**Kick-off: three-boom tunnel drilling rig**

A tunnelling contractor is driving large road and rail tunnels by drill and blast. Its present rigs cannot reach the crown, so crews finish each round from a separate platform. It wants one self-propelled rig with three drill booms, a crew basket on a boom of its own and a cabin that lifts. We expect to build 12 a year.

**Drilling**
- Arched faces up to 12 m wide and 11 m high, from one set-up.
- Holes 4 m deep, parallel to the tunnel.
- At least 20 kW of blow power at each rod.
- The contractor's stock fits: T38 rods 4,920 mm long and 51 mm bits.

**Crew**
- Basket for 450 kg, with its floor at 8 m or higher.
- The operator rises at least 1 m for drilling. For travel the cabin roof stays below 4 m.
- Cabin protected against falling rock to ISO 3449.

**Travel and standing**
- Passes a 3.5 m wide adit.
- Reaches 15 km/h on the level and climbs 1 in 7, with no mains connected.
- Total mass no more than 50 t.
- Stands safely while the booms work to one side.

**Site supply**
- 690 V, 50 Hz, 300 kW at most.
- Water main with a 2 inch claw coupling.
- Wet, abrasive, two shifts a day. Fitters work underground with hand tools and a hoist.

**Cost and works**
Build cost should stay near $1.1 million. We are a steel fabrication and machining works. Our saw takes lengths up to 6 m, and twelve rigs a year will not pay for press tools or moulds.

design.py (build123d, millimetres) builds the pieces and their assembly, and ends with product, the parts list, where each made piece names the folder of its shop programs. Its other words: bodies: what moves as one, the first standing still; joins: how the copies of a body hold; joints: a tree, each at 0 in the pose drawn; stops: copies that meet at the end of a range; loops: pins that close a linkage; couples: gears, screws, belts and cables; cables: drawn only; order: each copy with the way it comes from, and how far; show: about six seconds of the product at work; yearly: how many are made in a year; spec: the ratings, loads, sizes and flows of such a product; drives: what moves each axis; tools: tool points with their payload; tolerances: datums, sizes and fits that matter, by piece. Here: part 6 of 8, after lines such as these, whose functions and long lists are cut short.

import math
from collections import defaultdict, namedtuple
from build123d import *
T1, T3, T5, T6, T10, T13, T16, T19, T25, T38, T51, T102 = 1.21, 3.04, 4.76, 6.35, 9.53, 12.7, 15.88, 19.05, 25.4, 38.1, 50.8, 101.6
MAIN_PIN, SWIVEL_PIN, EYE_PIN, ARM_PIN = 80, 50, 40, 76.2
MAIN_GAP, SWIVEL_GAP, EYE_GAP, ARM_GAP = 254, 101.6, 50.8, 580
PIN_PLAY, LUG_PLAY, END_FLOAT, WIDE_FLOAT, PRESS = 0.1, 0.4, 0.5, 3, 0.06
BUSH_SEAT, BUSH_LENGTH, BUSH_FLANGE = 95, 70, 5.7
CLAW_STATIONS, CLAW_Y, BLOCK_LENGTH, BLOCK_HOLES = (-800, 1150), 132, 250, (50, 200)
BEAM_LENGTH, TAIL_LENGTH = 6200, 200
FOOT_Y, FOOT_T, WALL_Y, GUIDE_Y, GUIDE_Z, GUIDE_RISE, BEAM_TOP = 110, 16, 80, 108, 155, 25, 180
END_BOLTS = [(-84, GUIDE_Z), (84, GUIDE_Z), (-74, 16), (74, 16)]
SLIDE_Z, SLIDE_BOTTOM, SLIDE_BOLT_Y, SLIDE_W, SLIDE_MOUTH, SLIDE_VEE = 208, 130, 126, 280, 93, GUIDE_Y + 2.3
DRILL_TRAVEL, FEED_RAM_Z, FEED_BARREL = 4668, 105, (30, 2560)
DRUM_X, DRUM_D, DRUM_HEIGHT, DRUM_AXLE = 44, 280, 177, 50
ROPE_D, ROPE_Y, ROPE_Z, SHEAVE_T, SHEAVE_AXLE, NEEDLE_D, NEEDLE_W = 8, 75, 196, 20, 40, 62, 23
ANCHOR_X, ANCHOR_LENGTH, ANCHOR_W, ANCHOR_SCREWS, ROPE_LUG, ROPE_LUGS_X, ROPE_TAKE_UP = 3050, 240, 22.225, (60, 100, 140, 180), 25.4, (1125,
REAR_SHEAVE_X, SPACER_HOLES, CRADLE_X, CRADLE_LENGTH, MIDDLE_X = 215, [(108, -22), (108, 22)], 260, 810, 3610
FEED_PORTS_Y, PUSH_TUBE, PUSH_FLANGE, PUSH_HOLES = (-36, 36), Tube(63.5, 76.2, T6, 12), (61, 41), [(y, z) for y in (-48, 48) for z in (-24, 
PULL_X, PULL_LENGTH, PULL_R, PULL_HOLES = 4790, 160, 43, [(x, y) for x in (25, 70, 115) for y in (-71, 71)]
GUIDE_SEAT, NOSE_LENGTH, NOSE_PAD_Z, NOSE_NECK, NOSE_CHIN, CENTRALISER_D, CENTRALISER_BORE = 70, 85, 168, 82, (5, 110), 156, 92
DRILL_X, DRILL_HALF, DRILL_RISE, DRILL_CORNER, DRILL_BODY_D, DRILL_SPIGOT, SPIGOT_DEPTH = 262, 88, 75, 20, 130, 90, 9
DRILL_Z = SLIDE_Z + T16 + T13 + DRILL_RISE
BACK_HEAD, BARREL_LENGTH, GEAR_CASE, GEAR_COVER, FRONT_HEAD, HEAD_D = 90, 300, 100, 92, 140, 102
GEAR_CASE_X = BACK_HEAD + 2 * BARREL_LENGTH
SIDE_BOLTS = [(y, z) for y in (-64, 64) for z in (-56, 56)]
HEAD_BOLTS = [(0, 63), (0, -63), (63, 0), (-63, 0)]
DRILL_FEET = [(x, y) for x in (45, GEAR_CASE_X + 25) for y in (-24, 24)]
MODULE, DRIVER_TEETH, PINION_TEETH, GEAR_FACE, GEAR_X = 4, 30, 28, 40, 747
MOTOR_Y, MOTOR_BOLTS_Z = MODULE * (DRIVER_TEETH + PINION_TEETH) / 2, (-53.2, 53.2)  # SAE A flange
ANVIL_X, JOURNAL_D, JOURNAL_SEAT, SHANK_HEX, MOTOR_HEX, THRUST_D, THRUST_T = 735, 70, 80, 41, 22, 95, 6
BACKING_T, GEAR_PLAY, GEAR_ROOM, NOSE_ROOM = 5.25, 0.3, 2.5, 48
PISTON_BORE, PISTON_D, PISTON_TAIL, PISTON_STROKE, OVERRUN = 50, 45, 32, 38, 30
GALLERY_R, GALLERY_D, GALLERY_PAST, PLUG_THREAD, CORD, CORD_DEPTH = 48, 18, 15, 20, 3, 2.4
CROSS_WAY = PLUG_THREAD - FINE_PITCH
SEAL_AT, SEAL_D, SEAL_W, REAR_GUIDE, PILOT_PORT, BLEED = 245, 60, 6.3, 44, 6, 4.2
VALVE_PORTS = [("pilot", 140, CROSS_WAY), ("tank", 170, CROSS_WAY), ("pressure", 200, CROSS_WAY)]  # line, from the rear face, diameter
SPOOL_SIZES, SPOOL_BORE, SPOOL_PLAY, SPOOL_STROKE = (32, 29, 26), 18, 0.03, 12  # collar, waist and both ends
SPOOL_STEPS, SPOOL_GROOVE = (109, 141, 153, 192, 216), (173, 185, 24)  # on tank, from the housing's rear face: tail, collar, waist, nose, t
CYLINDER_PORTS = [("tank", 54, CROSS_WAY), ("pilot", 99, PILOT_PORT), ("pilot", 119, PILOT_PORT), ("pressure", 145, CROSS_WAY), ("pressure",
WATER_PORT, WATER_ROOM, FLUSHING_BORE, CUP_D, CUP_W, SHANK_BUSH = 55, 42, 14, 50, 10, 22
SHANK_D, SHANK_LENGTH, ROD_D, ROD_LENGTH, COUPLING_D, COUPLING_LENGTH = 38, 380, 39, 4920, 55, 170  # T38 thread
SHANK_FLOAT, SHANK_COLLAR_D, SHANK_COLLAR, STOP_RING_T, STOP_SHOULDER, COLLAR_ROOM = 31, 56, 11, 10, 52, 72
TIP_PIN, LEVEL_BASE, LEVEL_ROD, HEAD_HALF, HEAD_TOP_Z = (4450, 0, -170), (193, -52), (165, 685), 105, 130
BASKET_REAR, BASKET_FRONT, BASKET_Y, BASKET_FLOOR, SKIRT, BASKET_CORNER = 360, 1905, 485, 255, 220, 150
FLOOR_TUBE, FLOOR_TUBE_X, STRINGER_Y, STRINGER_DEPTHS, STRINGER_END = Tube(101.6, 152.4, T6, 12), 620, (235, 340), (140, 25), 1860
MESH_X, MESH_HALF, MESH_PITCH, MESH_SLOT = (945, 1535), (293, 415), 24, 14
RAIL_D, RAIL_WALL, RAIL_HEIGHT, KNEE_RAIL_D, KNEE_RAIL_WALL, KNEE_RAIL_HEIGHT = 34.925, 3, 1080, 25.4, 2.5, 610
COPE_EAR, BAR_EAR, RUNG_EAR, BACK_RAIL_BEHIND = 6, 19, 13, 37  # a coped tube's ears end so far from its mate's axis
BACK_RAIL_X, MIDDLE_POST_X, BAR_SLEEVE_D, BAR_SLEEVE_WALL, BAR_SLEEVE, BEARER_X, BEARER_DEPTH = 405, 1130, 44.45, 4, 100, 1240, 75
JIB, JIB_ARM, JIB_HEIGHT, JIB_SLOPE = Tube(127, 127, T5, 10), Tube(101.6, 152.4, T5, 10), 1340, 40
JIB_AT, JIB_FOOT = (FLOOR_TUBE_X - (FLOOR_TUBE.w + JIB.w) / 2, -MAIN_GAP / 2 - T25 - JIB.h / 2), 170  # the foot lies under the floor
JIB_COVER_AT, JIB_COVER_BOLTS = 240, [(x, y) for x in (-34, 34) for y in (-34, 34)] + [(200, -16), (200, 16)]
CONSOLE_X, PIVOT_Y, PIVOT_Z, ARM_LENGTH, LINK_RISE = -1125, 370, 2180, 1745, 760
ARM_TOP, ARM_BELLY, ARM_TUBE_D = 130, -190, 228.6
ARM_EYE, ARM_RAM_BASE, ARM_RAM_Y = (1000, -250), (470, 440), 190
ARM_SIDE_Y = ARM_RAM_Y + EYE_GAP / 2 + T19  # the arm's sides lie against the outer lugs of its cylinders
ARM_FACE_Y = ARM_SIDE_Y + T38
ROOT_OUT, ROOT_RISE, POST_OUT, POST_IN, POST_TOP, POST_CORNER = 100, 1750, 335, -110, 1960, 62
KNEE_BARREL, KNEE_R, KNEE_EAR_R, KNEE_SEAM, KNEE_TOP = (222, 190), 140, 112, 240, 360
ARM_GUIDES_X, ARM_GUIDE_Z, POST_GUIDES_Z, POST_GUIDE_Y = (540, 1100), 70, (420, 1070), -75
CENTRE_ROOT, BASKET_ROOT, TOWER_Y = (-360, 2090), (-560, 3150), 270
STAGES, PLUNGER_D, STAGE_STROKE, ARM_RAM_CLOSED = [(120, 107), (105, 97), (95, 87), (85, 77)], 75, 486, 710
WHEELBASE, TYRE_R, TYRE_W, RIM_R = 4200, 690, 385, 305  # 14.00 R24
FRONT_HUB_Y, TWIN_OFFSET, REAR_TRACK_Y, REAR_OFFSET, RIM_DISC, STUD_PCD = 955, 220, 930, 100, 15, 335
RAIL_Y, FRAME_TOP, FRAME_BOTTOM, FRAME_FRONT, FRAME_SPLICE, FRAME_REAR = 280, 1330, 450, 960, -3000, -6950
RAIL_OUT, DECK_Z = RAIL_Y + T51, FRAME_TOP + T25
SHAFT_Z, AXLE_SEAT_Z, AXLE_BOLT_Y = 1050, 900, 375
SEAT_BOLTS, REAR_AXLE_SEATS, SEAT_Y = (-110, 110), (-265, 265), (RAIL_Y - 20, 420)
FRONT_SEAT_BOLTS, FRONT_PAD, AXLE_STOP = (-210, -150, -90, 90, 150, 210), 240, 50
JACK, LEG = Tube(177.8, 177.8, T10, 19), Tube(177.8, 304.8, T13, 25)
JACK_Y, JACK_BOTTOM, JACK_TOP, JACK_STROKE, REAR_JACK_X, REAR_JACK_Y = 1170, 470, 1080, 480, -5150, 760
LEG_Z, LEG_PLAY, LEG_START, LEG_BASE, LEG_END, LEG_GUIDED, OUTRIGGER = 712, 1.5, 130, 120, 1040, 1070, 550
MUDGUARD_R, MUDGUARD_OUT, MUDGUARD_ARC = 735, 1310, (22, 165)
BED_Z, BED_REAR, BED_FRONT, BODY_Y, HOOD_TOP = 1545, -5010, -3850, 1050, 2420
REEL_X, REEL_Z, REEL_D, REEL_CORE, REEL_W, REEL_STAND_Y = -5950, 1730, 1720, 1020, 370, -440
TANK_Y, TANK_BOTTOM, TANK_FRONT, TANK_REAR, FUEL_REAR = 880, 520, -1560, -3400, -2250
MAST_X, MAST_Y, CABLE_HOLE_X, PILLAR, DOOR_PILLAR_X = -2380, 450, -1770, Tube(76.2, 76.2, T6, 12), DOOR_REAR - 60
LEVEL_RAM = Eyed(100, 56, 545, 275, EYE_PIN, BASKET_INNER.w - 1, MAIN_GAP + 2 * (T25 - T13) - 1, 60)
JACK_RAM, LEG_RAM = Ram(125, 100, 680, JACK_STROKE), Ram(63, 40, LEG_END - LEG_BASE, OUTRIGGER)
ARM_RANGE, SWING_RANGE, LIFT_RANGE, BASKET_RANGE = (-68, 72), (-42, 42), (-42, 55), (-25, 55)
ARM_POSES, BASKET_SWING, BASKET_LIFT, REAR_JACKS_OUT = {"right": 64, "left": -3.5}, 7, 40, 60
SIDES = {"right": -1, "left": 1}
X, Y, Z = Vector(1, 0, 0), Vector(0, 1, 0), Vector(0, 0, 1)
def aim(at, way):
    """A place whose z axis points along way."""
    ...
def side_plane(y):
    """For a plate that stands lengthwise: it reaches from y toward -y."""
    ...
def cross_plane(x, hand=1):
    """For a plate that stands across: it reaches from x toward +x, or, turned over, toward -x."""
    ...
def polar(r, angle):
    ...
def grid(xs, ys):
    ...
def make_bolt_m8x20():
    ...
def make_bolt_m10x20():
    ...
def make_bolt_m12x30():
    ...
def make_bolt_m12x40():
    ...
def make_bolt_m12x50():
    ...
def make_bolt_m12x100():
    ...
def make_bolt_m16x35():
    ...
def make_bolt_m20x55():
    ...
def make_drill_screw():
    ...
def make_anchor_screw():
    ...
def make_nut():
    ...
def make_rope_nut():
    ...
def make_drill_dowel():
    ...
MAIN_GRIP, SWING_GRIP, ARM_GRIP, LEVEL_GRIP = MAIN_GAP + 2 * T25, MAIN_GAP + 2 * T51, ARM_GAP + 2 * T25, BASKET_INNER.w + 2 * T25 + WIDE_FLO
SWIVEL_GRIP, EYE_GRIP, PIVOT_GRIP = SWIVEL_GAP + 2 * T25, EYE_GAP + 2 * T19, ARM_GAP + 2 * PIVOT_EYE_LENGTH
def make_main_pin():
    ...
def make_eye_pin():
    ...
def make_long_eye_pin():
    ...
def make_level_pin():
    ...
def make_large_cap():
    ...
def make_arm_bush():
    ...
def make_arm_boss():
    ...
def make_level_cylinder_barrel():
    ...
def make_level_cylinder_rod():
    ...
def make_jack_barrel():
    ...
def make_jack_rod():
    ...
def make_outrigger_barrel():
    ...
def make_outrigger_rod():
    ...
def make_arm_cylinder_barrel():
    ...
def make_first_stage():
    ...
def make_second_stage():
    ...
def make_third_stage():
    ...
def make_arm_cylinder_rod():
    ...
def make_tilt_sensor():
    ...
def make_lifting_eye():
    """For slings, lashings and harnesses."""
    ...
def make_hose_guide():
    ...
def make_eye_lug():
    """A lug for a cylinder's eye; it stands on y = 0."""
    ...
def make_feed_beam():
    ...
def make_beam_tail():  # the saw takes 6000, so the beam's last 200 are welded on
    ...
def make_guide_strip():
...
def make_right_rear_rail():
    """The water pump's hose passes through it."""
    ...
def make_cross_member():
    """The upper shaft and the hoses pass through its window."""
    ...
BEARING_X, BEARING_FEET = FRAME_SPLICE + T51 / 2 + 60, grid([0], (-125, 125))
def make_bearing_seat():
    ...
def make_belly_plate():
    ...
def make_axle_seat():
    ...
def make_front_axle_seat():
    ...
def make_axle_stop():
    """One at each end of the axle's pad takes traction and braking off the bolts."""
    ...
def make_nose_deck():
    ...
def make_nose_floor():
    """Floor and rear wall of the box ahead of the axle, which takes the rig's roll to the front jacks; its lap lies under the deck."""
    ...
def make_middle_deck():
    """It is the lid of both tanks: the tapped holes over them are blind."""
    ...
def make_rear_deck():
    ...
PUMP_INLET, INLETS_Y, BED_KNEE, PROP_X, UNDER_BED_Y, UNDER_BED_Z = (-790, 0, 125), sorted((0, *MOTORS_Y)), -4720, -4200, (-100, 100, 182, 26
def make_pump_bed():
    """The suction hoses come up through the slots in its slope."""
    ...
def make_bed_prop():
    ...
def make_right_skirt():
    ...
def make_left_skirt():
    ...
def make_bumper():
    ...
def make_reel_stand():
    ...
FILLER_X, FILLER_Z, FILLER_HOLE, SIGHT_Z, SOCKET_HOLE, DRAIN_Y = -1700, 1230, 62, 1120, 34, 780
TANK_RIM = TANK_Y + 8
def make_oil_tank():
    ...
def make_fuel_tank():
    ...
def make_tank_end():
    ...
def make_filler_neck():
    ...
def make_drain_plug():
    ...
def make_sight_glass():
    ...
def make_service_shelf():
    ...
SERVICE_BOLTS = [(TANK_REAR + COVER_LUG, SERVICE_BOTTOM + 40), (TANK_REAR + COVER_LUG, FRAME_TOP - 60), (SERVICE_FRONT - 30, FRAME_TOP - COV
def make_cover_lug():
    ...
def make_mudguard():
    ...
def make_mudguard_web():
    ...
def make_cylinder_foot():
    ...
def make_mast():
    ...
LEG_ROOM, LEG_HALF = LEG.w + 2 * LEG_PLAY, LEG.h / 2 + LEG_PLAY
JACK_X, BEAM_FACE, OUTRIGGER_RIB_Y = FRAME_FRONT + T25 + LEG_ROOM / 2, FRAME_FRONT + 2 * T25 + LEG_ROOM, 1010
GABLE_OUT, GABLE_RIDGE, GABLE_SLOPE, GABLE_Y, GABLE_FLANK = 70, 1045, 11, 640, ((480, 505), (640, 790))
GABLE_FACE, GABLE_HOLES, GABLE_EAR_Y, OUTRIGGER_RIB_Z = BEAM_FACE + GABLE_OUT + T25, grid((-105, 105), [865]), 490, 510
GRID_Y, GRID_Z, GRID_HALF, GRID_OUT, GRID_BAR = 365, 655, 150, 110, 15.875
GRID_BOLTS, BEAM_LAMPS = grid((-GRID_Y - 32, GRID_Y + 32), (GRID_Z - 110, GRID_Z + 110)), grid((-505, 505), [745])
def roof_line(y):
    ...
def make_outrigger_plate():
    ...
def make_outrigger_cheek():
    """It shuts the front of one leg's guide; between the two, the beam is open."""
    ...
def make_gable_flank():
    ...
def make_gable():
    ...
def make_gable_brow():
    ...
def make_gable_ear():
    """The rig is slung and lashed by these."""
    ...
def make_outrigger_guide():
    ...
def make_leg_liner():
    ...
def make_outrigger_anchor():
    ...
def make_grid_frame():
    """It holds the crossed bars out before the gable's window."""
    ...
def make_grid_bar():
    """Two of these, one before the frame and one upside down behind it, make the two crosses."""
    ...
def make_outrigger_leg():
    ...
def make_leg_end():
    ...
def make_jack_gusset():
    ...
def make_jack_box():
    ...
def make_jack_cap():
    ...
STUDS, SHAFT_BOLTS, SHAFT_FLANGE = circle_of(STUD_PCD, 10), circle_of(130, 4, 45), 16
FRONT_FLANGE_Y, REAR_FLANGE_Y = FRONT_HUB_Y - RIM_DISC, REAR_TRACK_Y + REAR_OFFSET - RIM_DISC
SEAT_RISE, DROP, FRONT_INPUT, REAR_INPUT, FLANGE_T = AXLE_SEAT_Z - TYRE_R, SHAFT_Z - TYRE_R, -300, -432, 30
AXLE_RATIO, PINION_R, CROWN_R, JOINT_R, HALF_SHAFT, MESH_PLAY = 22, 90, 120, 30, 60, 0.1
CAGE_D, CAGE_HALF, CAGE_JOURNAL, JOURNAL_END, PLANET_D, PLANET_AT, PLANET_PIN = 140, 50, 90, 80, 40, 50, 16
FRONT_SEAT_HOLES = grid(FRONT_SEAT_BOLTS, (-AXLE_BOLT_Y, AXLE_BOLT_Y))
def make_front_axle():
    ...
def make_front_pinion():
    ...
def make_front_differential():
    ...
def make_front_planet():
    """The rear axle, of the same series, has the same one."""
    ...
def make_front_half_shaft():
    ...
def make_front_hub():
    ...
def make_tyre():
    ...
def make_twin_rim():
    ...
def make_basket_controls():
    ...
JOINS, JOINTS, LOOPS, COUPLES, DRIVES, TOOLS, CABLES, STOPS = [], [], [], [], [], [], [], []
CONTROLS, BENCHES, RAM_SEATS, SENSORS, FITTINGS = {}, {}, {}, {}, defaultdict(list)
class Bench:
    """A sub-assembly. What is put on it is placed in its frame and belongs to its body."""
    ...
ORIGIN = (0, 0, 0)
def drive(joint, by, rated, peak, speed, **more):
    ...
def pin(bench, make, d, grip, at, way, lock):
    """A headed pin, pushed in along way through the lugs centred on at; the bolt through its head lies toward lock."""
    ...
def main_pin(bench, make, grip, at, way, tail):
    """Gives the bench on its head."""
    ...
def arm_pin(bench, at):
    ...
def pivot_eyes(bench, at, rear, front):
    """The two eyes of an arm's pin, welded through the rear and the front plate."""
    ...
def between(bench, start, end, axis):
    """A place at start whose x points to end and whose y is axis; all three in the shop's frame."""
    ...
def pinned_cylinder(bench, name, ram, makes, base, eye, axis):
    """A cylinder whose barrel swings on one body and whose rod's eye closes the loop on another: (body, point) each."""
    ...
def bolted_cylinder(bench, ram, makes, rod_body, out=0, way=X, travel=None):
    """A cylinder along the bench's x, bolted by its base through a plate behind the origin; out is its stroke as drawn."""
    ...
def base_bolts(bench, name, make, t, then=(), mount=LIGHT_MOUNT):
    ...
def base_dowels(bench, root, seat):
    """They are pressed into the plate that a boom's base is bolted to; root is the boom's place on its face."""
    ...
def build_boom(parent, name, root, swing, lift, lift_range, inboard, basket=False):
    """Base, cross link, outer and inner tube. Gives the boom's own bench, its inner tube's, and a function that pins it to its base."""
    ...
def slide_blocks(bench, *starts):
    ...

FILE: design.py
def sheave(bench, deck, x):
    under = bench.on(aim((x, 0, SLIDE_Z), -Z))
    under.put(make_sheave_axle, travel=60, weld=deck)
    pulley = under.aside(f"{bench.name} sheave")
    pulley.put(make_sheave_bearing, travel=40, press=pulley.put(make_rope_sheave, (0, 0, SLIDE_Z - ROPE_Z)))
    bench.take(pulley, [-Z * (NEEDLE_W + 5), X * 300])
    under.put(make_large_cap, (0, 0, NEEDLE_W), travel=30)
    under.bolt(make_bolt_m16x35, Z, (0, 0, NEEDLE_W + T10))

def rope_ends(cradle, cradle_copy):
    """The studs of the return rope and the feed rope: a nut behind the lug draws each tight, and one before it locks it."""
    for x, out in zip((ROPE_LUGS_X[0] + ROPE_LUG, ROPE_LUGS_X[1]), (-X, X)):
        cradle.put(make_rope_lug, (min(x, x + out.X * ROPE_LUG), ROPE_Y, SLIDE_Z), -Z, 60, weld=cradle_copy)
        end = cradle.aside(f"{cradle.name} {'feed' if out.X > 0 else 'return'} rope end", aim((x + out.X * ROPE_LUG, ROPE_Y, ROPE_Z), out))
        end.put(make_tension_stud, (0, 0, ROPE_TAKE_UP))
        end.put(make_rope_nut, way=-Z, travel=80)
        cradle.take(end, out, 90)
        cradle.bolt(make_rope_nut, -out, (x, ROPE_Y, ROPE_Z), then=[Z * 100])


def build_feed(feed, name):
    beam = feed.put(make_feed_beam)
    feed.put(make_beam_tail, way=-X, weld=beam)
    for s in (-1, 1):
        for x, end in ((BEAM_LENGTH / 4, -X), (BEAM_LENGTH * 3 / 4, X)):
            feed.put(make_guide_strip, Pos(x, 0, GUIDE_Z) * Rot(0, 0, 90 - 90 * s), end, BEAM_LENGTH / 2 + 10)
    pull = feed.aside(f"{name} pull bracket", (PULL_X, 0, 0))
    foot = pull.put(make_pull_base, (0, 0, -T13))
    upright = pull.put(make_pull_bracket, cross_plane(0), -Z, weld=foot)
    pull.put_pair(make_pull_gusset, 24, T13, weld=[foot, upright])
    feed.take(pull, -Z)
    feed.bolt(make_bolt_m12x40, -Z, *[(PULL_X + x, y, -T13) for x, y in PULL_HOLES])

    middle = feed.aside(f"{name} middle carriage", body=f"{name} carriage")
    middle.joint(f"{name} carriage", "slide", feed.body, (MIDDLE_X, 0, GUIDE_Z), X, (0, DRILL_TRAVEL / 2))
    deck, guide_x = middle.put(make_middle_carriage, (MIDDLE_X, 0, SLIDE_Z)), MIDDLE_X + BLOCK_LENGTH - 27
    guide = middle.put(make_middle_guide, cross_plane(guide_x), weld=deck)
    in_line, webs = middle.on((0, 0, FEED_RAM_Z)), middle.put_pair(make_push_web, PUSH_TUBE.w / 2, T25, weld=deck)
    bar = in_line.put(make_push_bar, cross_plane(FEED_BARREL[1] + T19), -Z, weld=webs)
    in_line.put(make_push_flange, cross_plane(FEED_BARREL[1]), -X, weld=bar)
    middle.put(make_guide_bush, aim((guide_x, 0, DRILL_Z), -X), -X, 50, press=guide)
    sheave(middle, deck, MIDDLE_X + MIDDLE_SHEAVE_X)
    slide_blocks(middle, MIDDLE_X)
    ram = middle.step([middle.place(make_feed_barrel, (0, 0, FEED_RAM_Z)), feed.place(make_feed_rod, (0, 0, FEED_RAM_Z))], -X, 200)
    in_line.bolt(make_bolt_m12x40, X, *[(FEED_BARREL[1] + T19, y, z) for y, z in PUSH_HOLES])
    feed.take(middle, -X, MIDDLE_X + BLOCK_LENGTH + 20)
    anchor = feed.on((ANCHOR_X, -ROPE_Y, BEAM_TOP))
    anchor.put(make_rope_anchor)
    anchor.bolt(make_anchor_screw, Z, *[(x, 0, ANCHOR_SEAT) for x in ANCHOR_SCREWS])
    for end in ANCHOR_HOLES[:2]:
        anchor.bolt(make_anchor_stud, -end.along, end.at, then=[Z * 100])

    cradle = feed.aside(f"{name} cradle", body=f"{name} drill")
    cradle.joint(f"{name} drill travel", "slide", feed.body, (CRADLE_X, 0, GUIDE_Z), X, (0, DRILL_TRAVEL))
    cradle_copy = cradle.put(make_cradle, (CRADLE_X, 0, SLIDE_Z))
    cradle.put_each(make_drill_seat, [(DRILL_X + x, 0, SLIDE_Z + T16) for x, _ in DRILL_FEET[::2]], weld=cradle_copy)
    rope_ends(cradle, cradle_copy)
    slide_blocks(cradle, *[CRADLE_X + x for x in CRADLE_BLOCKS])
    cradle.take(build_rock_drill(cradle.aside(f"{name} rock drill", (DRILL_X, 0, DRILL_Z)), name), Z, 100)
    cradle.bolt(make_bolt_m12x50, -Z, *[(DRILL_X + x, y, SLIDE_Z) for x, y in DRILL_FEET])
    feed.take(cradle, -X, 1500)
    drive(f"{name} drill travel", reversed(ram), 18000, 19000, 500)
    COUPLES.append({"follows": f"{name} carriage", "drive": f"{name} drill travel", "ratio": 0.5, "cable": True})
    STOPS.append({"joint": f"{name} drill travel", "at": DRILL_TRAVEL, "between": [cradle_copy, deck]})

    drum = middle.aside(f"{name} drum carriage")
    deck, top = drum.put(make_drum_carriage, (0, 0, SLIDE_Z)), SLIDE_Z + T16
    drum.put(make_carriage_spacer, (0, 0, SLIDE_Z - SPACER_HEIGHT), -Z, weld=deck)
    drum.put(make_drum_axle, (DRUM_X, 0, top), weld=deck)
    sheave(drum, deck, REAR_SHEAVE_X)
    slide_blocks(drum, 0)
    feed.take(drum, -X, 300)
    carriage = feed.on(body=middle.body)
    carriage.bolt(make_bolt_m12x100, Z, *[(x, y, top) for x, y in SPACER_HOLES])
    carriage.put(make_hose_drum, (DRUM_X, 0, top + 24))
    carriage.put(make_large_cap, (DRUM_X, 0, top + 24 + DRUM_HEIGHT + END_FLOAT), travel=30)
    carriage.bolt(make_bolt_m16x35, Z, (DRUM_X, 0, top + 24 + DRUM_HEIGHT + END_FLOAT + T10))
    feed.put(make_rear_plate, cross_plane(-T19), -X)
    feed.bolt(make_bolt_m12x50, -X, *[(-T19, y, z) for y, z in END_BOLTS])
    feed.bolt(make_bolt_m20x55, -X, (-T19, 0, FEED_RAM_Z))

    nose, face = feed.aside(f"{name} nose"), BEAM_LENGTH + T25
    plate_copy = nose.put(make_nose_plate, cross_plane(BEAM_LENGTH))
    nose.put(make_centraliser, aim((face, 0, DRILL_Z), X), X, weld=plate_copy)
    cheeks, slant = nose.put_pair(make_nose_cheek, 30, T13, (face, 0, 0), weld=plate_copy), Vector(NOSE_CHIN[1] - NOSE_CHIN[0], 0, -NOSE_LENGTH).normalized()
    nose.put(make_nose_chin, Plane((face, 0, NOSE_CHIN[0]), Y, slant), slant, weld=cheeks)
    nose.put(make_pad_plate, cross_plane(face + NOSE_LENGTH), X, weld=cheeks)
    nose.put_pair(make_nose_guard, NOSE_NECK, T19, (BEAM_LENGTH, 0, 0), weld=plate_copy)
    nose.put(make_guide_bush, aim((face, 0, DRILL_Z), X), X, 150, press=plate_copy)
    feed.take(nose, X, 100)
    feed.bolt(make_bolt_m12x50, X, *[(face, y, z) for y, z in END_BOLTS])
    feed.put(make_feed_dowel, aim((face + NOSE_LENGTH + T19, 0, NOSE_PAD_Z), X), X, 40)

    string, joint_x = feed.on(body=f"{name} drill string"), DRILL_X + ANVIL_X + SHANK_LENGTH
    string.put(make_coupling, aim((joint_x, 0, DRILL_Z), X), X, 120)
    string.put(make_drill_rod, aim((joint_x, 0, DRILL_Z), X), X, ROD_LENGTH + 200)
    bit = string.put(make_drill_bit, aim((joint_x + ROD_LENGTH, 0, DRILL_Z), X), X, 250)
    TOOLS.append({"on": bit, "at": feed.point(joint_x + ROD_LENGTH + 36, 0, DRILL_Z), "payload_kg": 0})


def build_barrel(bench, make, ports, lines):
    """A barrel with its cross ways plugged and the O-rings of its rear face."""
    barrel = bench.put(make)
    for line, z, d in ports:
        plug, joins = (make_gallery_plug, {}) if d == CROSS_WAY else (make_port_plug, {"press": barrel})
        bench.put(plug, aim(GALLERIES[line] * (DRILL_BODY_D / 2) + Z * z, GALLERIES[line]), GALLERIES[line], 20, **joins)
    rings = [bench.place(make_gallery_ring, GALLERIES[line] * GALLERY_R + Z * (CORD_DEPTH / 2)) for line in lines]
    bench.step([*rings, bench.place(make_barrel_ring, (0, 0, CORD_DEPTH / 2))], -Z, 20)
    return barrel


def build_rock_drill(drill_bench, name):
    """Housings clamped by four side bolts, round the valve, the piston, the shank and its gear pair."""
    rod, string, motor, piston = (drill_bench.on(body=f"{name} {part}") for part in ("rod", "drill string", "rotation motor", "piston"))
    rod.joint(f"{name} rotation", "hinge", drill_bench.body, (GEAR_X, 0, 0), X)
    motor.joint(f"{name} rotation motor", "hinge", drill_bench.body, (GEAR_X, MOTOR_Y, 0), X)
    string.joint(f"{name} shank float", "slide", rod.body, (COVER_X, 0, 0), X, (0, SHANK_FLOAT), holds_by="load")
    piston.joint(f"{name} blow", "slide", drill_bench.body, (ANVIL_X - 200, 0, 0), X, (-PISTON_STROKE, OVERRUN), holds_by="load", after={f"{name} shank float": SHANK_FLOAT})
    housing, motor_axis = drill_bench.put(make_gear_housing), Pos(0, MOTOR_Y, 0)
    journals = [cross_plane(THRUST_X - HUB_LENGTH), motor_axis * Location(cross_plane(GEAR_X - GEAR_PLAY - JOURNAL_LENGTH))]
    drill_bench.put_each(make_journal_bush, journals, X, 120, press=housing)
    drill_bench.put_each(make_drill_dowel, [aim(hole.at - X * 10, X) for hole in COVER_HOLES], X, 30, press=housing)
    for make, x in ((make_backing_washer, THRUST_X), (make_recoil_ring, THRUST_X + BACKING_T), (make_thrust_bearing, GEAR_X - THRUST_T)):
        drill_bench.put(make, cross_plane(x), X, 120)
    gear = rod.put(make_driver_gear, cross_plane(GEAR_X), X, 120)
    at_motor, half_tooth = motor_axis * Location(cross_plane(GEAR_CASE_X)), Rot(0, 0, 180 / PINION_TEETH)
    pair = drill_bench.step([drill_bench.place(make_rotation_motor, at_motor), motor.place(make_motor_shaft, at_motor * half_tooth)], -X, 120)
    drill_bench.bolt(make_drill_screw, -X, *[(GEAR_CASE_X - 14, MOTOR_Y, z) for z in MOTOR_BOLTS_Z])
    pinion = motor.put(make_pinion, at_motor * Pos(0, 0, GEAR_X - GEAR_CASE_X) * half_tooth, X, 120)
    COUPLES.append({"follows": f"{name} rotation motor", "drive": f"{name} rotation", "ratio": -DRIVER_TEETH / PINION_TEETH, "between": [pinion, gear]})
    drive(f"{name} rotation", pair, 640, 760, 2040, brake=False)
    shank = string.put(make_shank_adapter, cross_plane(ANVIL_X), X, 120)

    cover = drill_bench.aside(f"{name} gear cover")
    journals = [axis * Location(cross_plane(COVER_X + 0.5)) for axis in (Pos(), motor_axis)]
    lid = cover.put(make_gear_cover)
    STOPS.append({"joint": f"{name} shank float", "at": SHANK_FLOAT, "between": [shank, cover.put(make_stop_ring, cross_plane(STOP_X), -X, 90, press=lid)]})
    cover.put_each(make_journal_bush, journals, -X, 40, press=lid)
    drill_bench.take(cover, X, 400)
    drill_bench.put_each(make_side_bolt, [aim((COVER_X + SIDE_BOLT_IN - SIDE_BOLT_LENGTH, y, z), -X) for y, z in SIDE_BOLTS], -X, 200)
    head = drill_bench.aside(f"{name} flushing head", cross_plane(HEAD_X))
    shell = head.put(make_flushing_head)
    for mouth in (head.on(aim(ORIGIN, -Z)), head.on((0, 0, FRONT_HEAD))):
        mouth.put(make_cup_seal, (0, 0, -CUP_SEAT), travel=50)
        mouth.put(make_shank_bush, travel=40, press=shell)
    drill_bench.take(head, X, 350)
    drill_bench.bolt(make_drill_screw, X, *[(HEAD_X + 16, y, z) for y, z in HEAD_BOLTS])

    cylinder = drill_bench.aside(f"{name} percussion cylinder", cross_plane(CYLINDER_X))
    barrel = build_barrel(cylinder, make_percussion_cylinder, CYLINDER_PORTS, GALLERIES)
    cylinder.put(make_piston_seal, (0, 0, SEAL_AT), travel=80)
    cylinder.put(make_piston_guide, (0, 0, BARREL_LENGTH + FRONT_SPIGOT), travel=80, press=barrel)
    cylinder.on(body=piston.body).put(make_impact_piston, way=-Z, travel=400)
    cylinder.put(make_tail_guide, aim(ORIGIN, -Z), -Z, 70, press=barrel)
    drill_bench.take(cylinder, -X, 800)
    valve = drill_bench.aside(f"{name} valve housing", cross_plane(BACK_HEAD))
    barrel = build_barrel(valve, make_valve_housing, VALVE_PORTS, OIL_PORTS)
    for z, out in ((0, -Z), (BARREL_LENGTH, Z)):
        valve.put(make_drill_dowel, DOWEL_AT + Z * (z - 10), out, 30, press=barrel)
    valve.put(make_valve_sleeve, way=-Z, travel=250, press=barrel)
    spool = valve.on(body=f"{name} spool")
    spool.joint(spool.body, "slide", drill_bench.body, (0, 0, SPOOL_STEPS[2]), Z, (0, SPOOL_STROKE), holds_by="load")
    spool.put(make_valve_spool, way=-Z, travel=250)
    valve.put(make_spool_guide, way=-Z, travel=160)
    drill_bench.take(valve, -X, 450)
    drill_bench.put(make_back_head, way=-X, travel=150)
    drill_bench.bolt(make_nut, -X, *[(0, y, z) for y, z in SIDE_BOLTS])
    drill_bench.bolt(make_hose_fitting, Z, *OIL_PORTS.values(), AIR_PORT, (HEAD_X + WATER_PORT, 0, WATER_SEAT.Y))
    for s in (-1, 1):
        drill_bench.bolt(make_accumulator, Y * s, (BACK_HEAD / 2, s * DRILL_HALF, 0))
    drill_bench.bolt(make_accumulator, Z, (CYLINDER_X + RETURN_SEAT.Z, 0, RETURN_SEAT.Y))
    return drill_bench


def with_nut(bench, make, at, t):
    """A fitting whose stud goes through a sheet of thickness t."""
    fitting = bench.on(at)
    fitting.put(make, travel=100)
    fitting.bolt(make_nut, -Z, (0, 0, -t))
    FITTINGS[bench.body].append(fitting)


def build_basket_boom(parent, root):
    boom, tip, pin_to_base = build_boom(parent, "basket", root, BASKET_SWING, BASKET_LIFT, BASKET_RANGE, -1, basket=True)
    basket = tip.aside("basket", Pos(TIP_PIN) * Rot(0, BASKET_LIFT, 0), "basket")
    basket.joint("basket level", "hinge", tip.body, ORIGIN, Y, BASKET_RANGE, BASKET_LIFT)
    floor, top = basket.put(make_basket_floor, (0, 0, BASKET_FLOOR)), BASKET_FLOOR + T6
    under, splay = basket.on((0, 0, BASKET_FLOOR)), STRINGER_RUN.normalized()
    cross_tube = under.put(make_floor_tube, Pos(FLOOR_TUBE_X, 0, -FLOOR_TUBE.h / 2) * Location(side_plane(STRINGER_Y[0] + 70)), -Z, weld=floor)
    bearer = under.put(make_floor_bearer, cross_plane(BEARER_X - T19 / 2), -Z, weld=floor)
    for s in (-1, 1):
        root_at = Plane((FLOOR_TUBE_X + (FLOOR_TUBE.w + T19 * splay.Y) / 2, s * STRINGER_Y[0], 0), (splay.X, s * splay.Y, 0), Z)
        under.put(make_floor_stringer, Location(root_at) * Location(side_plane(T19 / 2)), -Z, weld=[floor, cross_tube, bearer])
    carriers = basket.put_each(make_basket_carrier, [side_plane(y) for y in (T13 - MAIN_GRIP / 2, MAIN_GRIP / 2)], -X - Z, weld=[floor, cross_tube])
    for s, carrier in zip((-1, 1), carriers):
        basket.put(make_head_cheek, side_plane(s * MAIN_GAP / 2 + T25 * (s > 0)), Y * s, weld=carrier)
    jib = basket.put(make_jib_post, (*JIB_AT, top), weld=[carriers[0], cross_tube])
    basket.put_each(make_lifting_eye, [Pos(JIB_AT[0] + JIB.w / 2, JIB_AT[1], top + z) * Rot(0, 90, 0) * Location(side_plane(T13 / 2)) for z in (600, 760)], X, weld=jib)
    posts = basket.put_each(make_rail_post, [Pos(x, y, top) * Rot(0, 0, 90 * (x == RAIL_X_BASKET)) for x, y in POSTS], weld=floor)
    skirt = basket.put(make_basket_skirt, (0, 0, top), X, 1700, weld=floor)
    basket.put(make_basket_back, Pos(0, 0, top) * Location(cross_plane(BASKET_REAR + 12)), Z, 1200, weld=[floor, skirt])
    seat = top + KNEE_RAIL_HEIGHT - KNEE_RAIL_D / 2 - T6
    saddles = [basket.put(make_rail_saddle, Pos(x, y, seat) * Rot(0, 0, math.copysign(90, y) * (x < RAIL_X_BASKET)), Z, 500, weld=post) for (x, y), post in zip(POSTS, posts)]
    basket.put(make_knee_rail, (0, 0, top + KNEE_RAIL_HEIGHT), X, 1700, weld=saddles)
    seat += T6 + KNEE_RAIL_D
    rests = [basket.put(make_rail_saddle, Pos(x, y, seat) * Rot(0, 0, math.copysign(90, y)), Z, 500, weld=post) for (x, y), post in zip(POSTS[:2], posts)]
    bar, lift = basket.aside("drop bar", (BACK_RAIL_X, 0, seat + T6), "drop bar"), top + RAIL_HEIGHT - RAIL_D / 2 - BAR_SLEEVE - seat - T6
    bar.joint("drop bar", "slide", basket.body, ORIGIN, Z, (0, lift), holds_by="hand")
    cross = bar.put(make_drop_bar, Plane((0, BAR_EAR - RAIL_Y_BASKET, BAR_SLEEVE / 2), Z, Y))
    sleeves = [bar.put(make_bar_sleeve, (0, s * RAIL_Y_BASKET, 0), Y * s, weld=cross) for s in (-1, 1)]
    basket.take(bar, Z, 500)
    rail = basket.put(make_top_rail, (0, 0, top + RAIL_HEIGHT), weld=posts)
    basket.put(make_back_rail, Plane((BACK_RAIL_X - BACK_RAIL_BEHIND, COPE_EAR - RAIL_Y_BASKET, top + RAIL_HEIGHT), X, Y), -X, weld=rail)
    STOPS.extend({"joint": "drop bar", "at": at, "between": [sleeves[0], stop]} for at, stop in ((0, rests[0]), (lift, rail)))
    arm = basket.on(Plane((JIB_AT[0] - 15, JIB_AT[1] - JIB.h / 2 - JIB_ARM.w / 2, top + JIB_HEIGHT - 30), Y, Vector(-math.cos(math.radians(JIB_SLOPE)), 0, -math.sin(math.radians(JIB_SLOPE)))))
    basket.step([arm.place(make_jib_arm, weld=jib)], Z, 600)
    cover = arm.on(Plane((-JIB_ARM.w / 2, 0, JIB_COVER_AT), Z, -X))
    cover.put(make_jib_cover, travel=30)
    cover.bolt(make_bolt_m8x20, Z, *[(x, y, T6) for x, y in JIB_COVER_BOLTS])
    for x in MESH_X:
        basket.put(make_floor_mesh, (x, 0, top), [Z * 300, X * (MIDDLE_POST_X - x), Z * 1200])
    basket.bolt(make_bolt_m8x20, Z, *[(x + dx, y, top + T5) for x in MESH_X for dx, y in MESH_BOLTS])
    with_nut(basket, make_basket_controls, Plane((JIB_AT[0], JIB_AT[1] + JIB.h / 2, top + JIB_HEIGHT - 130), -X, Y), JIB.wall)
    with_nut(basket, make_tilt_sensor, Pos(0, 0, top) * Location(cross_plane(BASKET_REAR + 12, -1)) * Pos(-BASKET_SENSOR[0], BASKET_SENSOR[1]), T5)
    TOOLS.append({"on": floor, "at": basket.point((BASKET_REAR + BASKET_FRONT) / 2, 0, top), "payload_kg": 450})

    hung = Bench(tip.name, basket.body, basket.frame, tip.steps)
    base, eye = Vector(TIP_PIN) + Vector(LEVEL_BASE[0], 0, LEVEL_BASE[1]), (LEVEL_ROD[0], 0, LEVEL_ROD[1])
    ram = pinned_cylinder(tip, "level cylinder", LEVEL_RAM, (make_level_cylinder_barrel, make_level_cylinder_rod), (tip.body, tip.point(*base)), (hung.body, hung.point(*eye)), tip.way(Y))
    drive("basket level", hung.step(ram, Z, 400), 21000, 26000, 5)
    pin(tip, make_level_pin, EYE_PIN, LEVEL_GRIP, base + Y * (WIDE_FLOAT / 2), Y, Z)
    hung.take(basket, X, 500)
    main_pin(hung, make_main_pin, MAIN_GRIP, ORIGIN, Y, Z)
    pin(hung, make_long_eye_pin, EYE_PIN, MAIN_GRIP, eye, Y, Z)
    pin_to_base()
    return {"base": parent.on(root), "boom": boom, "tip": tip, "basket": basket}


def across(x, t, s):
    """A plate across the rig from x to x + t, whose own x points outward on side s."""
    return cross_plane(x + t * (s < 0), s)


def valve_block(bench, at):
    seat = bench.on(at)
    seat.put(make_valve_block)
    seat.bolt(make_bolt_m12x30, Z, *[(0, y, 14) for y in VALVE_BOLTS])
    return seat


def valve_module(bench, name, at):
    module = bench.aside(f"{name} valve module", at)
    module.put(make_lid_gasket, (0, 0, CASE_HEIGHT - GASKET_SEAT), travel=20, glue=module.put(make_module_case))
    module.put(make_valve_board, (0, 0, BOARD_Z), travel=60)
    module.put_each(make_lid_screw, [(x, y, BOARD_Z + BOARD_T) for x, y in BOARD_HOLES], travel=60)
    module.bolt(make_cable_gland, -X, *[(-CASE_W / 2, y, GLAND_Z) for y in GLANDS_Y])
    module.put(make_module_lid, (0, 0, CASE_HEIGHT), travel=30)
    module.bolt(make_lid_screw, Z, *[(x, y, CASE_HEIGHT + T3) for x, y in LID_SCREWS])
    bench.on(at).take(module, Z, 200)
    bench.on(at).bolt(make_bolt_m8x20, Z, *[(0, y, CASE_EAR) for y in MODULE_BOLTS])
    return module


def arm_bosses(bench, sides):
    for s, plate_copy in zip((-1, 1), sides):
        end = ARM_GAP / 2 - BUSH_FLANGE - 0.3
        bosses = bench.put_each(make_arm_boss, [aim((x, s * end, 0), Y * -s) for x in (0, ARM_LENGTH)], Y * s, 120, weld=plate_copy)
        yield [(boss, aim((x, s * end, 0), Y * s), s) for boss, x in zip(bosses, (0, ARM_LENGTH))]


def bushed(bench, sides):
    for boss, at, s in sum(list(arm_bosses(bench, sides)), []):
        bench.put(make_arm_bush, at, Y * s, 90, press=boss)

def build_console_arm(rig, name):
    """Arm, link and post make a parallelogram across the rig. Gives the bench of the post, at its knee."""
    s, angle = SIDES[name], ARM_POSES[name]
    swung = Rot(0, 0, s * 90) * Rot(0, -angle, 0)
    arm = rig.aside(f"{name} arm", Pos(CONSOLE_X, s * PIVOT_Y, PIVOT_Z) * swung, f"{name} arm")
    link = rig.aside(f"{name} link", Pos(CONSOLE_X, s * PIVOT_Y, PIVOT_Z + LINK_RISE) * swung, f"{name} link")
    out, up = polar(ARM_LENGTH, angle)
    knee = Pos(CONSOLE_X, s * (PIVOT_Y + out), PIVOT_Z + up)
    post = rig.aside(f"{name} post", knee, f"{name} post")
    arm.joint(f"{name} arm", "hinge", rig.body, ORIGIN, -Y, ARM_RANGE, angle)
    link.joint(f"{name} link", "hinge", rig.body, ORIGIN, -Y)
    post.joint(f"{name} knee", "hinge", arm.body, ORIGIN, X)
    LOOPS.append({"between": [link.body, post.body], "at": post.point(0, 0, LINK_RISE), "axis": post.way(X)})

    first = arm.put(make_arm_side, side_plane(-ARM_SIDE_Y))
    tubes = arm.put_each(make_arm_tube, [aim((x, -ARM_SIDE_Y, z), Y) for x, z in ARM_TUBES], Y, weld=first)
    webs = [arm.put(make_arm_web, (0, 0, z), way, weld=[first, *tubes]) for z, way in ((ARM_FLOOR, -Z), (ARM_FLOOR + T25 + ARM_TUBE_D, Z))]
    second = arm.put(make_arm_side, side_plane(ARM_FACE_Y), Y, weld=webs + tubes)
    for y, seats in ((-ARM_RAM_Y, ([webs[0], first], webs[0])), (ARM_RAM_Y, (webs[0], [webs[0], second]))):
        for k, seat in zip((-EYE_GAP / 2, EYE_GAP / 2 + T19), seats):
            arm.put(make_eye_lug, Pos(ARM_EYE[0], y, ARM_FLOOR) * Location(side_plane(k)), -Z, weld=seat)
    arm.put_each(make_hose_guide, [Pos(x, s * ARM_FACE_Y, ARM_GUIDE_Z) * Location(cross_plane(0, s)) for x in ARM_GUIDES_X], Y * s, weld=(first, second)[s > 0])
    bushed(arm, (first, second))
    SENSORS[arm.body] = arm.on(aim((ARM_SENSOR[0], s * ARM_FACE_Y, ARM_SENSOR[1]), Y * s))
    SENSORS[arm.body].put(make_tilt_sensor, travel=40)
    bushed(link, link.put_pair(make_link_bar, ARM_SIDE_Y, T25, weld=link.put(make_arm_web, (0, 0, -T25 / 2))))

    turn, middle, (barrel_y, barrel_z) = Rot(0, 0, 90 - 90 * s), s * POST_MIDDLE, KNEE_BARREL
    shell = post.put(make_left_post if s > 0 else make_right_post)
    neck = post.put(make_knee_neck, turn, -Z, weld=shell)
    web = post.put(make_post_web, side_plane(middle + T19 / 2), Y * -s, weld=[shell, neck])
    deck = post.put(make_knee_deck, (0, s * barrel_y, KNEE_SEAM - T10), -Z, weld=[neck, web])
    barrel = post.put(make_knee_shell, Pos(0, s * barrel_y, barrel_z) * Location(cross_plane(-POST_HALF)), -Z, weld=deck)
    cheeks = [post.put(make_knee_cheek, across(x, T25, s), X * k, weld=[neck, deck, barrel]) for k, x in ((-1, -POST_FACE), (1, POST_HALF))]
    for k, cheek in zip((-1, 1), cheeks):
        post.put(make_knee_cap, aim((k * POST_FACE, s * barrel_y, barrel_z), X * k), X * k, weld=cheek)
    pivot_eyes(post, ORIGIN, *cheeks)
    pivot_eyes(post, (0, 0, LINK_RISE), shell, shell)
    post.put(make_post_strap, turn, Y * s, 500, weld=shell)
    face = post.put(make_post_front, across(POST_HALF, T25, s), X, weld=shell)
    post.put_each(make_hose_guide, [Plane((-POST_HALF, s * POST_GUIDE_Y, z), -X, Z * s) for z in POST_GUIDES_Z], -X, weld=shell)
    top = post.put(make_post_back, (0, middle, 0), Z, weld=[face, shell, web])
    post.put(make_post_inner_web, side_plane(s * POST_IN + T13 * (s > 0)), Y * -s, weld=[shell, top])
    foot = post.on(Pos(STALK_X, middle, POST_SLOPE[1][1] + T13) * Rot(0, 0, STALK_TURNS[name]))
    lamp = foot.on(Pos(-STALK_REACH, 0, STALK_RISE + T5) * Rot(0, 0, -STALK_TURNS[name]))
    hood = lamp.put(make_lamp_hood, weld=foot.put(make_lamp_stalk, side_plane(T19 / 2), weld=top))
    lamp.put_pair(make_lamp_cheek, LAMP_HOOD_W / 2, T3, weld=hood)
    base_dowels(post, (POST_FACE, s * ROOT_OUT, ROOT_RISE), face)
    with_nut(lamp, make_post_lamp, Pos(0, 0, LAMP_Z) * Location(cross_plane(LAMP_HOOD[2][0])), T5)
    slope = post.on(Pos(0, middle, 0) * Location(SLOPE_PLANE))
    CONTROLS[name] = valve_block(slope, (POST_VALVE, 0, 0)), valve_module(slope, name, Pos(POST_MODULE, 0, 0) * Rot(0, 0, s * 90))
    shield = slope.aside(f"{name} valve shield")
    shield.put(make_shield_cheek, side_plane(s * SHIELD_Y + T3 * (s > 0)), Y * s, weld=shield.put(make_valve_shield))
    slope.take(shield, Z)
    slope.bolt(make_bolt_m10x20, Z, *[(x, y, T3) for x, y in grid(SHIELD_BOLTS, VALVE_BOLTS)])

    for part, z in ((link, PIVOT_Z + LINK_RISE), (arm, PIVOT_Z)):
        rig.take(part, Y * s, 500)
        arm_pin(rig, (CONSOLE_X, s * PIVOT_Y, z))
    rams = [arm_cylinder(rig, arm, f"{name} {end} arm cylinder", s, k) for end, k in (("rear", -1), ("front", 1))]
    drive(f"{name} arm", rams[0], 83000, 86000, 4)
    rig.take(post, Y * s, 700)
    hung = rig.on(knee, post.body)
    for z in (0, LINK_RISE):
        arm_pin(hung, (0, 0, z))
    hung.put(make_pin_guard, (POST_HALF, s * FLAP_MIDDLE, 0), X)
    hung.bolt(make_bolt_m10x20, X, *[(POST_HALF + T3, s * y, z) for y, z in FLAP_BOLTS])
    return hung


def arm_cylinder(rig, arm, name, s, k):
    foot, eye = Vector(CONSOLE_X + k * ARM_RAM_Y, s * ARM_RAM_BASE[0], ARM_RAM_BASE[1]), Vector(ARM_EYE[0], -s * k * ARM_RAM_Y, ARM_EYE[1])
    at, length = between(rig, rig.point(*foot), arm.point(*eye), rig.way(X))
    each = (length - ARM_RAM_CLOSED) / len(STAGES)
    stage = rig.on(at, f"{name} barrel")
    stage.joint(f"{name} pivot", "hinge", rig.body, ORIGIN, Y)
    copies = [stage.place(make_arm_cylinder_barrel)]
    for n, make in enumerate((make_first_stage, make_second_stage, make_third_stage, make_arm_cylinder_rod), 1):
        below, stage = stage.body, stage.on((each, 0, 0), f"{name} stage {n}")
        stage.joint(stage.body, "slide", below, ORIGIN, X, (0, STAGE_STROKE), each)
        copies.append(stage.place(make, (ARM_RAM_CLOSED * (make is make_arm_cylinder_rod), 0, 0)))
    LOOPS.append({"between": [stage.body, arm.body], "at": arm.point(*eye), "axis": rig.way(X)})
    rig.step(copies, Y * s - Z * (0.6 if length < 2000 else 0), 400)
    pin(rig, make_eye_pin, EYE_PIN, EYE_GRIP, foot, X * -k, Y * -s)
    pin(Bench(rig.name, arm.body, arm.frame, rig.steps), make_eye_pin, EYE_PIN, EYE_GRIP, eye, Y * (s * k), Z)
    return copies[0], copies[1]


def weld_frame(rig):
    members = rig.put_each(make_cross_member, [cross_plane(CROSS_MEMBERS[3])])
    rear, front = {}, {}
    for s, y in ((-1, -RAIL_Y), (1, RAIL_OUT)):
        rear[s] = rig.put(make_rear_rail if s > 0 else make_right_rear_rail, side_plane(y), Y * s, weld=members)
        front[s] = rig.put(make_front_rail, side_plane(y), Y * s, weld=[*members, rear[s]])
    rears, fronts = list(rear.values()), list(front.values())
    rig.put_each(make_cross_member, [cross_plane(x) for x in CROSS_MEMBERS[:3]], Z, 900, weld=rears)
    under_tower = rig.put_each(make_cross_member, [cross_plane(x) for x in CROSS_MEMBERS[4:]], Z, 900, weld=fronts)
    doubler = {s: rig.put(make_rail_doubler, side_plane(y), Y * -s, 100, weld=[front[s], under_tower[-1]]) for s, y in ((-1, -DOUBLER_Y), (1, RAIL_Y))}
    doublers = list(doubler.values())
    rig.put(make_belly_plate, (0, 0, FRAME_BOTTOM - T25), -Z, weld=fronts + rears)
    rig.put(make_bearing_seat, (BEARING_X, 0, BEARING_SEAT_Z - T25), Z, 500, weld=members)
    bumper, gussets = rig.put(make_bumper, cross_plane(FRAME_REAR - T51), -X, weld=rears), []
    for s in (-1, 1):
        turn = Rot(0, 0, 90 - 90 * s)
        seat = rig.put(make_front_axle_seat, Pos(0, 0, AXLE_SEAT_Z) * turn, -Z, 600, weld=[front[s], doubler[s]])
        stops = [turn * Pos(x, 0, AXLE_SEAT_Z - T38) for x in (10 - AXLE_STOP - FRONT_PAD - LUG_PLAY / 2, FRONT_PAD + LUG_PLAY / 2)]
        rig.put_each(make_axle_stop, stops, -Z, 600, weld=seat)
        rig.put_each(make_axle_seat, [Pos(REAR_AXLE_X + x, 0, AXLE_SEAT_Z) * turn for x in REAR_AXLE_SEATS], -Z, 600, weld=rear[s])
        feet_x = [CONSOLE_X + k * ARM_RAM_Y + dx for k in (-1, 1) for dx in (-EYE_GAP / 2 - T19, EYE_GAP / 2)]
        rig.put_each(make_cylinder_foot, [across(x, T19, s) for x in feet_x], Y * s, weld=front[s])
        gussets += rig.put_each(make_jack_gusset, [across(REAR_JACK_X + x, T25, s) for x in (JACK.r - JACK.w / 2, JACK.w / 2 - JACK.r - T25)], Y * s, weld=rear[s])
        box = rig.put(make_jack_box, Pos(REAR_JACK_X, s * REAR_JACK_Y, 0) * turn, Y * s, weld=gussets[-2:])
        rig.put(make_jack_cap, (REAR_JACK_X, s * REAR_JACK_Y, JACK_TOP), weld=box)
        web = rig.put(make_mudguard_web, Pos(0, 0, TYRE_R) * Location(side_plane(s * RAIL_OUT + T6 * (s > 0))), Y * s, weld=front[s])
        rig.put(make_mudguard, Pos(0, 0, TYRE_R) * Location(side_plane(MUDGUARD_OUT if s > 0 else -RAIL_OUT - T6)), Y * s, weld=web)

    tank = rig.put(make_oil_tank, ((TANK_FRONT + TANK_REAR) / 2, 0, 0), Y, weld=[front[1], rear[1]])
    ends = [rig.put(make_tank_end, across(x, T6, 1), Y, 700, weld=[tank, rail]) for x, rail in ((TANK_REAR - T6, rear[1]), (TANK_FRONT, front[1]))]
    fuel = rig.put(make_fuel_tank, Pos((TANK_FRONT + FUEL_REAR) / 2, 0, 0) * Rot(0, 0, 180), -Y, weld=front[-1])
    ends += [rig.put(make_tank_end, across(x, T6, -1), -Y, 700, weld=[fuel, front[-1]]) for x in (FUEL_REAR - T6, TANK_FRONT)]
    for shell, s in ((tank, 1), (fuel, -1)):
        rig.put(make_filler_neck, Plane((FILLER_X, s * TANK_Y, FILLER_Z), X * -s, Y * s), Y * s, 40, weld=shell)
        rig.put(make_drain_plug, aim((FILLER_X, s * DRAIN_Y, TANK_BOTTOM), -Z), -Z, 40, weld=shell)
    rig.put(make_sight_glass, aim((FILLER_X, TANK_Y, SIGHT_Z), Y), Y, 40, weld=tank)
    shelf = rig.put(make_service_shelf, (0, 0, TANK_BOTTOM), -Y, 700, weld=[front[-1], rear[-1]])
    wall = rig.put(make_tank_end, across(TANK_REAR - T6, T6, -1), -Y, 700, weld=[shelf, rear[-1]])
    deck = rig.put(make_middle_deck, (0, 0, FRAME_TOP), weld=[*fronts, rear[1], tank, fuel, *ends])
    for (x, z), holder in zip(SERVICE_BOLTS, (wall, wall, deck)):
        rig.put(make_cover_lug, Pos(x, 0, z) * Location(side_plane(T13 - TANK_RIM)), -Y, weld=holder)
    rig.put_each(make_mast, [(MAST_X, s * MAST_Y, DECK_Z) for s in (-1, 1)], weld=deck)

    deck = rig.put(make_rear_deck, (0, 0, FRAME_TOP), weld=[*rears, bumper, *gussets])
    rig.put(make_reel_stand, side_plane(REEL_STAND_Y + T25), weld=deck)
    prop = rig.put(make_bed_prop, cross_plane(PROP_X), weld=rears)
    rig.put(make_pump_bed, weld=[deck, prop])
    rig.put(make_right_skirt, side_plane(-BODY_Y), -Y, weld=[deck, bumper])
    rig.put(make_left_skirt, side_plane(BODY_Y + T19), Y, weld=[deck, bumper])

    back = rig.put(make_outrigger_plate, cross_plane(FRAME_FRONT), X, weld=fronts + doublers)
    guides = rig.put_each(make_outrigger_guide, [(FRAME_FRONT + T25, 0, z) for z in (LEG_Z - LEG_HALF - T5 - T38, LEG_Z + LEG_HALF + T5)], X, weld=back)
    liners = [rig.put(make_leg_liner, (FRAME_FRONT + T25, 0, z), X, weld=guide) for z, guide in zip((LEG_Z - LEG_HALF - T5, LEG_Z + LEG_HALF), guides)]
    rig.put_each(make_outrigger_anchor, [Pos(JACK_X, 0, LEG_Z) * Rot(0, 0, turn) * Location(side_plane(T19 - LEG_BASE)) for turn in (0, 180)], X, weld=[back, *liners])
    flanks, ((foot_y, foot_z), (knee_y, knee_z)) = [], GABLE_FLANK
    for s in (-1, 1):
        cheek = rig.put(make_outrigger_cheek, across(BEAM_FACE - T25, T25, s), X, weld=guides)
        rig.put(make_gable_flank, Pos(BEAM_FACE, 0, OUTRIGGER_RIB_Z) * Location(side_plane(s * OUTRIGGER_RIB_Y + T19 / 2)), X, weld=cheek)
        flanks.append(rig.put(make_gable_flank, Plane((BEAM_FACE + GABLE_OUT * (s < 0), s * foot_y, foot_z), X * s, (0, s * (foot_z - knee_z), knee_y - foot_y)), X, weld=cheek))
    gable = rig.put(make_gable, cross_plane(GABLE_FACE - T25), X, weld=flanks)
    brow = rig.put(make_gable_brow, weld=[back, gable])
    rig.put_each(make_gable_ear, [Pos(0, *roof_line(s * GABLE_EAR_Y)) * Rot(-s * GABLE_SLOPE, 0, 0) * Pos(0, 0, T10) * Location(cross_plane(GABLE_FACE - T25)) for s in (-1, 1)], weld=brow)
    floor = rig.put(make_nose_floor, travel=900, weld=[*doublers, back])
    rig.put(make_nose_deck, weld=[*fronts, floor])

    face = rig.put(make_tower_plate, cross_plane(TOWER_FRONT - T25), weld=fronts)
    walls = [rig.put(make_tower_wall, Pos(CONSOLE_X, 0, 0) * Location(side_plane(y)), Z, 1800, weld=face) for y in (-TOWER_WALL_Y, TOWER_WALL_Y + T51)]
    rear_face = rig.put(make_tower_plate, cross_plane(CONSOLE_X - ARM_GRIP / 2), Z, 1800, weld=fronts + walls)
    for y, z in grid((-PIVOT_Y, PIVOT_Y), (PIVOT_Z, PIVOT_Z + LINK_RISE)):
        pivot_eyes(rig, (CONSOLE_X, y, z), rear_face, face)
    rig.put(make_tower_roof, (CONSOLE_X, 0, TOWER_TOP - 30), weld=[face, rear_face])
    cheeks = [rig.put(make_tower_cheek, side_plane(y), [X * 25, Z * 1800], weld=[face, front[s]]) for s, y in ((-1, -TOWER_Y), (1, TOWER_Y + T25))]
    lower = rig.put(make_tower_face, Pos(0, 0, CENTRE_ROOT[1]) * Location(cross_plane(CENTRE_ROOT[0] - T25)), Z, 1100, weld=cheeks)
    upper = rig.put(make_tower_face, Pos(0, 0, BASKET_ROOT[1]) * Location(cross_plane(BASKET_ROOT[0] - T25)), X, weld=cheeks)
    for (x, z), seat in ((CENTRE_ROOT, lower), (BASKET_ROOT, upper)):
        base_dowels(rig, (x, 0, z), seat)


def jack(bench, name, at, out):
    seat = bench.on(Pos(*at, JACK_TOP) * Rot(0, 90, 0))
    seat.on(body=name).joint(name, "slide", bench.body, (JACK_TOP - JACK_BOTTOM, 0, 0), X, (0, JACK_STROKE), out)
    drive(name, bolted_cylinder(seat, JACK_RAM, (make_jack_barrel, make_jack_rod), name, out, travel=700), 258000, 307000, 60)
    base_bolts(seat, name, make_bolt_m12x40, T19)


def fit_jacks(rig):
    for name, s in SIDES.items():
        jack(rig, f"{name} rear jack", (REAR_JACK_X, s * REAR_JACK_Y), REAR_JACKS_OUT)
        seat = rig.on(Pos(JACK_X, s * LEG_BASE, LEG_Z) * Rot(0, 0, s * 90))
        leg = rig.aside(f"{name} outrigger", Pos(JACK_X, 0, 0) * Rot(0, 0, 90 - 90 * s), f"{name} outrigger")
        leg.joint(leg.body, "slide", rig.body, (0, 700, LEG_Z), Y, (0, OUTRIGGER))
        drive(leg.body, bolted_cylinder(seat, LEG_RAM, (make_outrigger_barrel, make_outrigger_rod), leg.body), 38000, 46000, 100)
        base_bolts(seat, leg.body, make_bolt_m12x40, T19, [-X * 20, Y * (-s * 400)])
        tube = leg.put(make_outrigger_leg, Pos(0, 0, LEG_Z) * Location(side_plane(JACK_Y - JACK.h / 2)))
        leg.put(make_leg_end, Pos(0, 0, LEG_Z) * Location(side_plane(LEG_END + T19)), Y, 100, weld=tube)
        box = leg.put(make_jack_box, (0, JACK_Y, 0), Y, weld=tube)
        leg.put(make_jack_cap, (0, JACK_Y, JACK_TOP), weld=box)
        rig.take(leg, Y * s, 1000)
        fitted = Bench(rig.name, leg.body, leg.frame, rig.steps)
        fitted.put(make_bolt_m20x55, aim((0, LEG_END + T19, LEG_Z), Y), Y, 300)
        jack(fitted, f"{name} front jack", (0, JACK_Y), JACK_TOP - JACK_RAM.closed)
    guard = rig.aside("front grid", (GABLE_FACE, 0, GRID_Z))
    frame = guard.put(make_grid_frame)
    guard.put(make_grid_bar, cross_plane(GRID_OUT + T5 + GRID_BAR / 2), X, weld=frame)
    guard.put(make_grid_bar, Rot(180, 0, 0) * Location(cross_plane(GRID_OUT - GRID_BAR / 2)), -X, weld=frame)
    rig.take(guard, X)
    rig.bolt(make_bolt_m10x20, X, *[(GABLE_FACE + T5, y, z) for y, z in GRID_BOLTS])
    rig.put_each(make_work_lamp, [Plane((GABLE_FACE, y, z), Y, X) for y, z in BEAM_LAMPS], X, 60)


def wheel(hub, make_rim, at):
    hub.step([hub.place(make_rim, at), hub.place(make_tyre, at)], Z, 700)


def geared(follows, leads, ratio, *pair):
    COUPLES.append({"follows": follows, "drive": leads, "ratio": ratio, "between": list(pair), "unit": True})


def side_gears(cage, make, bodies):
    """They turn in the differential's cage: what one gains on it, the planet takes from the other."""
    between_them = cage.on(body=f"{cage.body} planet")
    between_them.joint(cage.body, "hinge", cage.body, ORIGIN, Z, holds_by="load")
    copies = [between_them.place(make_front_planet)]
    for body, s in zip(bodies, SIDES.values()):
        cage.on(body=body).joint(body, "hinge", cage.body, ORIGIN, Y)
        copies.append(cage.on(body=body).place(make, Rot(0, 0, 90 - 90 * s)))
        geared(body, cage.body, -s * PLANET_D / 2 / PLANET_AT, copies[-1], copies[0])
    return copies


def fit_front_axle(rig):
    front, wheels = rig.on((0, 0, TYRE_R)), [f"{name} front wheel" for name in SIDES]
    cage, shaft = front.on(body="front differential"), front.on((FRONT_INPUT, 0, DROP), "front drive shaft")
    cage.joint("front wheels", "hinge", rig.body, ORIGIN, Y)
    shaft.joint(shaft.body, "hinge", rig.body, ORIGIN, X)
    hubs = [front.on(Plane((0, s * FRONT_FLANGE_Y, 0), X, Y * s), body) for body, s in zip(wheels, SIDES.values())]
    gears = shaft.place(make_front_pinion), cage.place(make_front_differential)
    geared(shaft.body, "front wheels", AXLE_RATIO, *gears)
    front.step([front.place(make_front_axle), *gears, *side_gears(cage, make_front_half_shaft, wheels), *[hub.place(make_front_hub) for hub in hubs]], -Z, 1300)
    front.bolt_round(make_bolt_m20x55, Z, [(x, y, SEAT_RISE + T25) for x, y in FRONT_SEAT_HOLES], Y * 1200)
    for hub in hubs:
        wheel(hub, make_twin_rim, Pos(0, 0, RIM_DISC - TWIN_OFFSET))
        wheel(hub, make_twin_rim, Pos(0, 0, RIM_DISC + TWIN_OFFSET) * Rot(180, 0, 0))
        hub.bolt(make_bolt_m20x55, Z, *[(x, y, 2 * RIM_DISC) for x, y in STUDS])
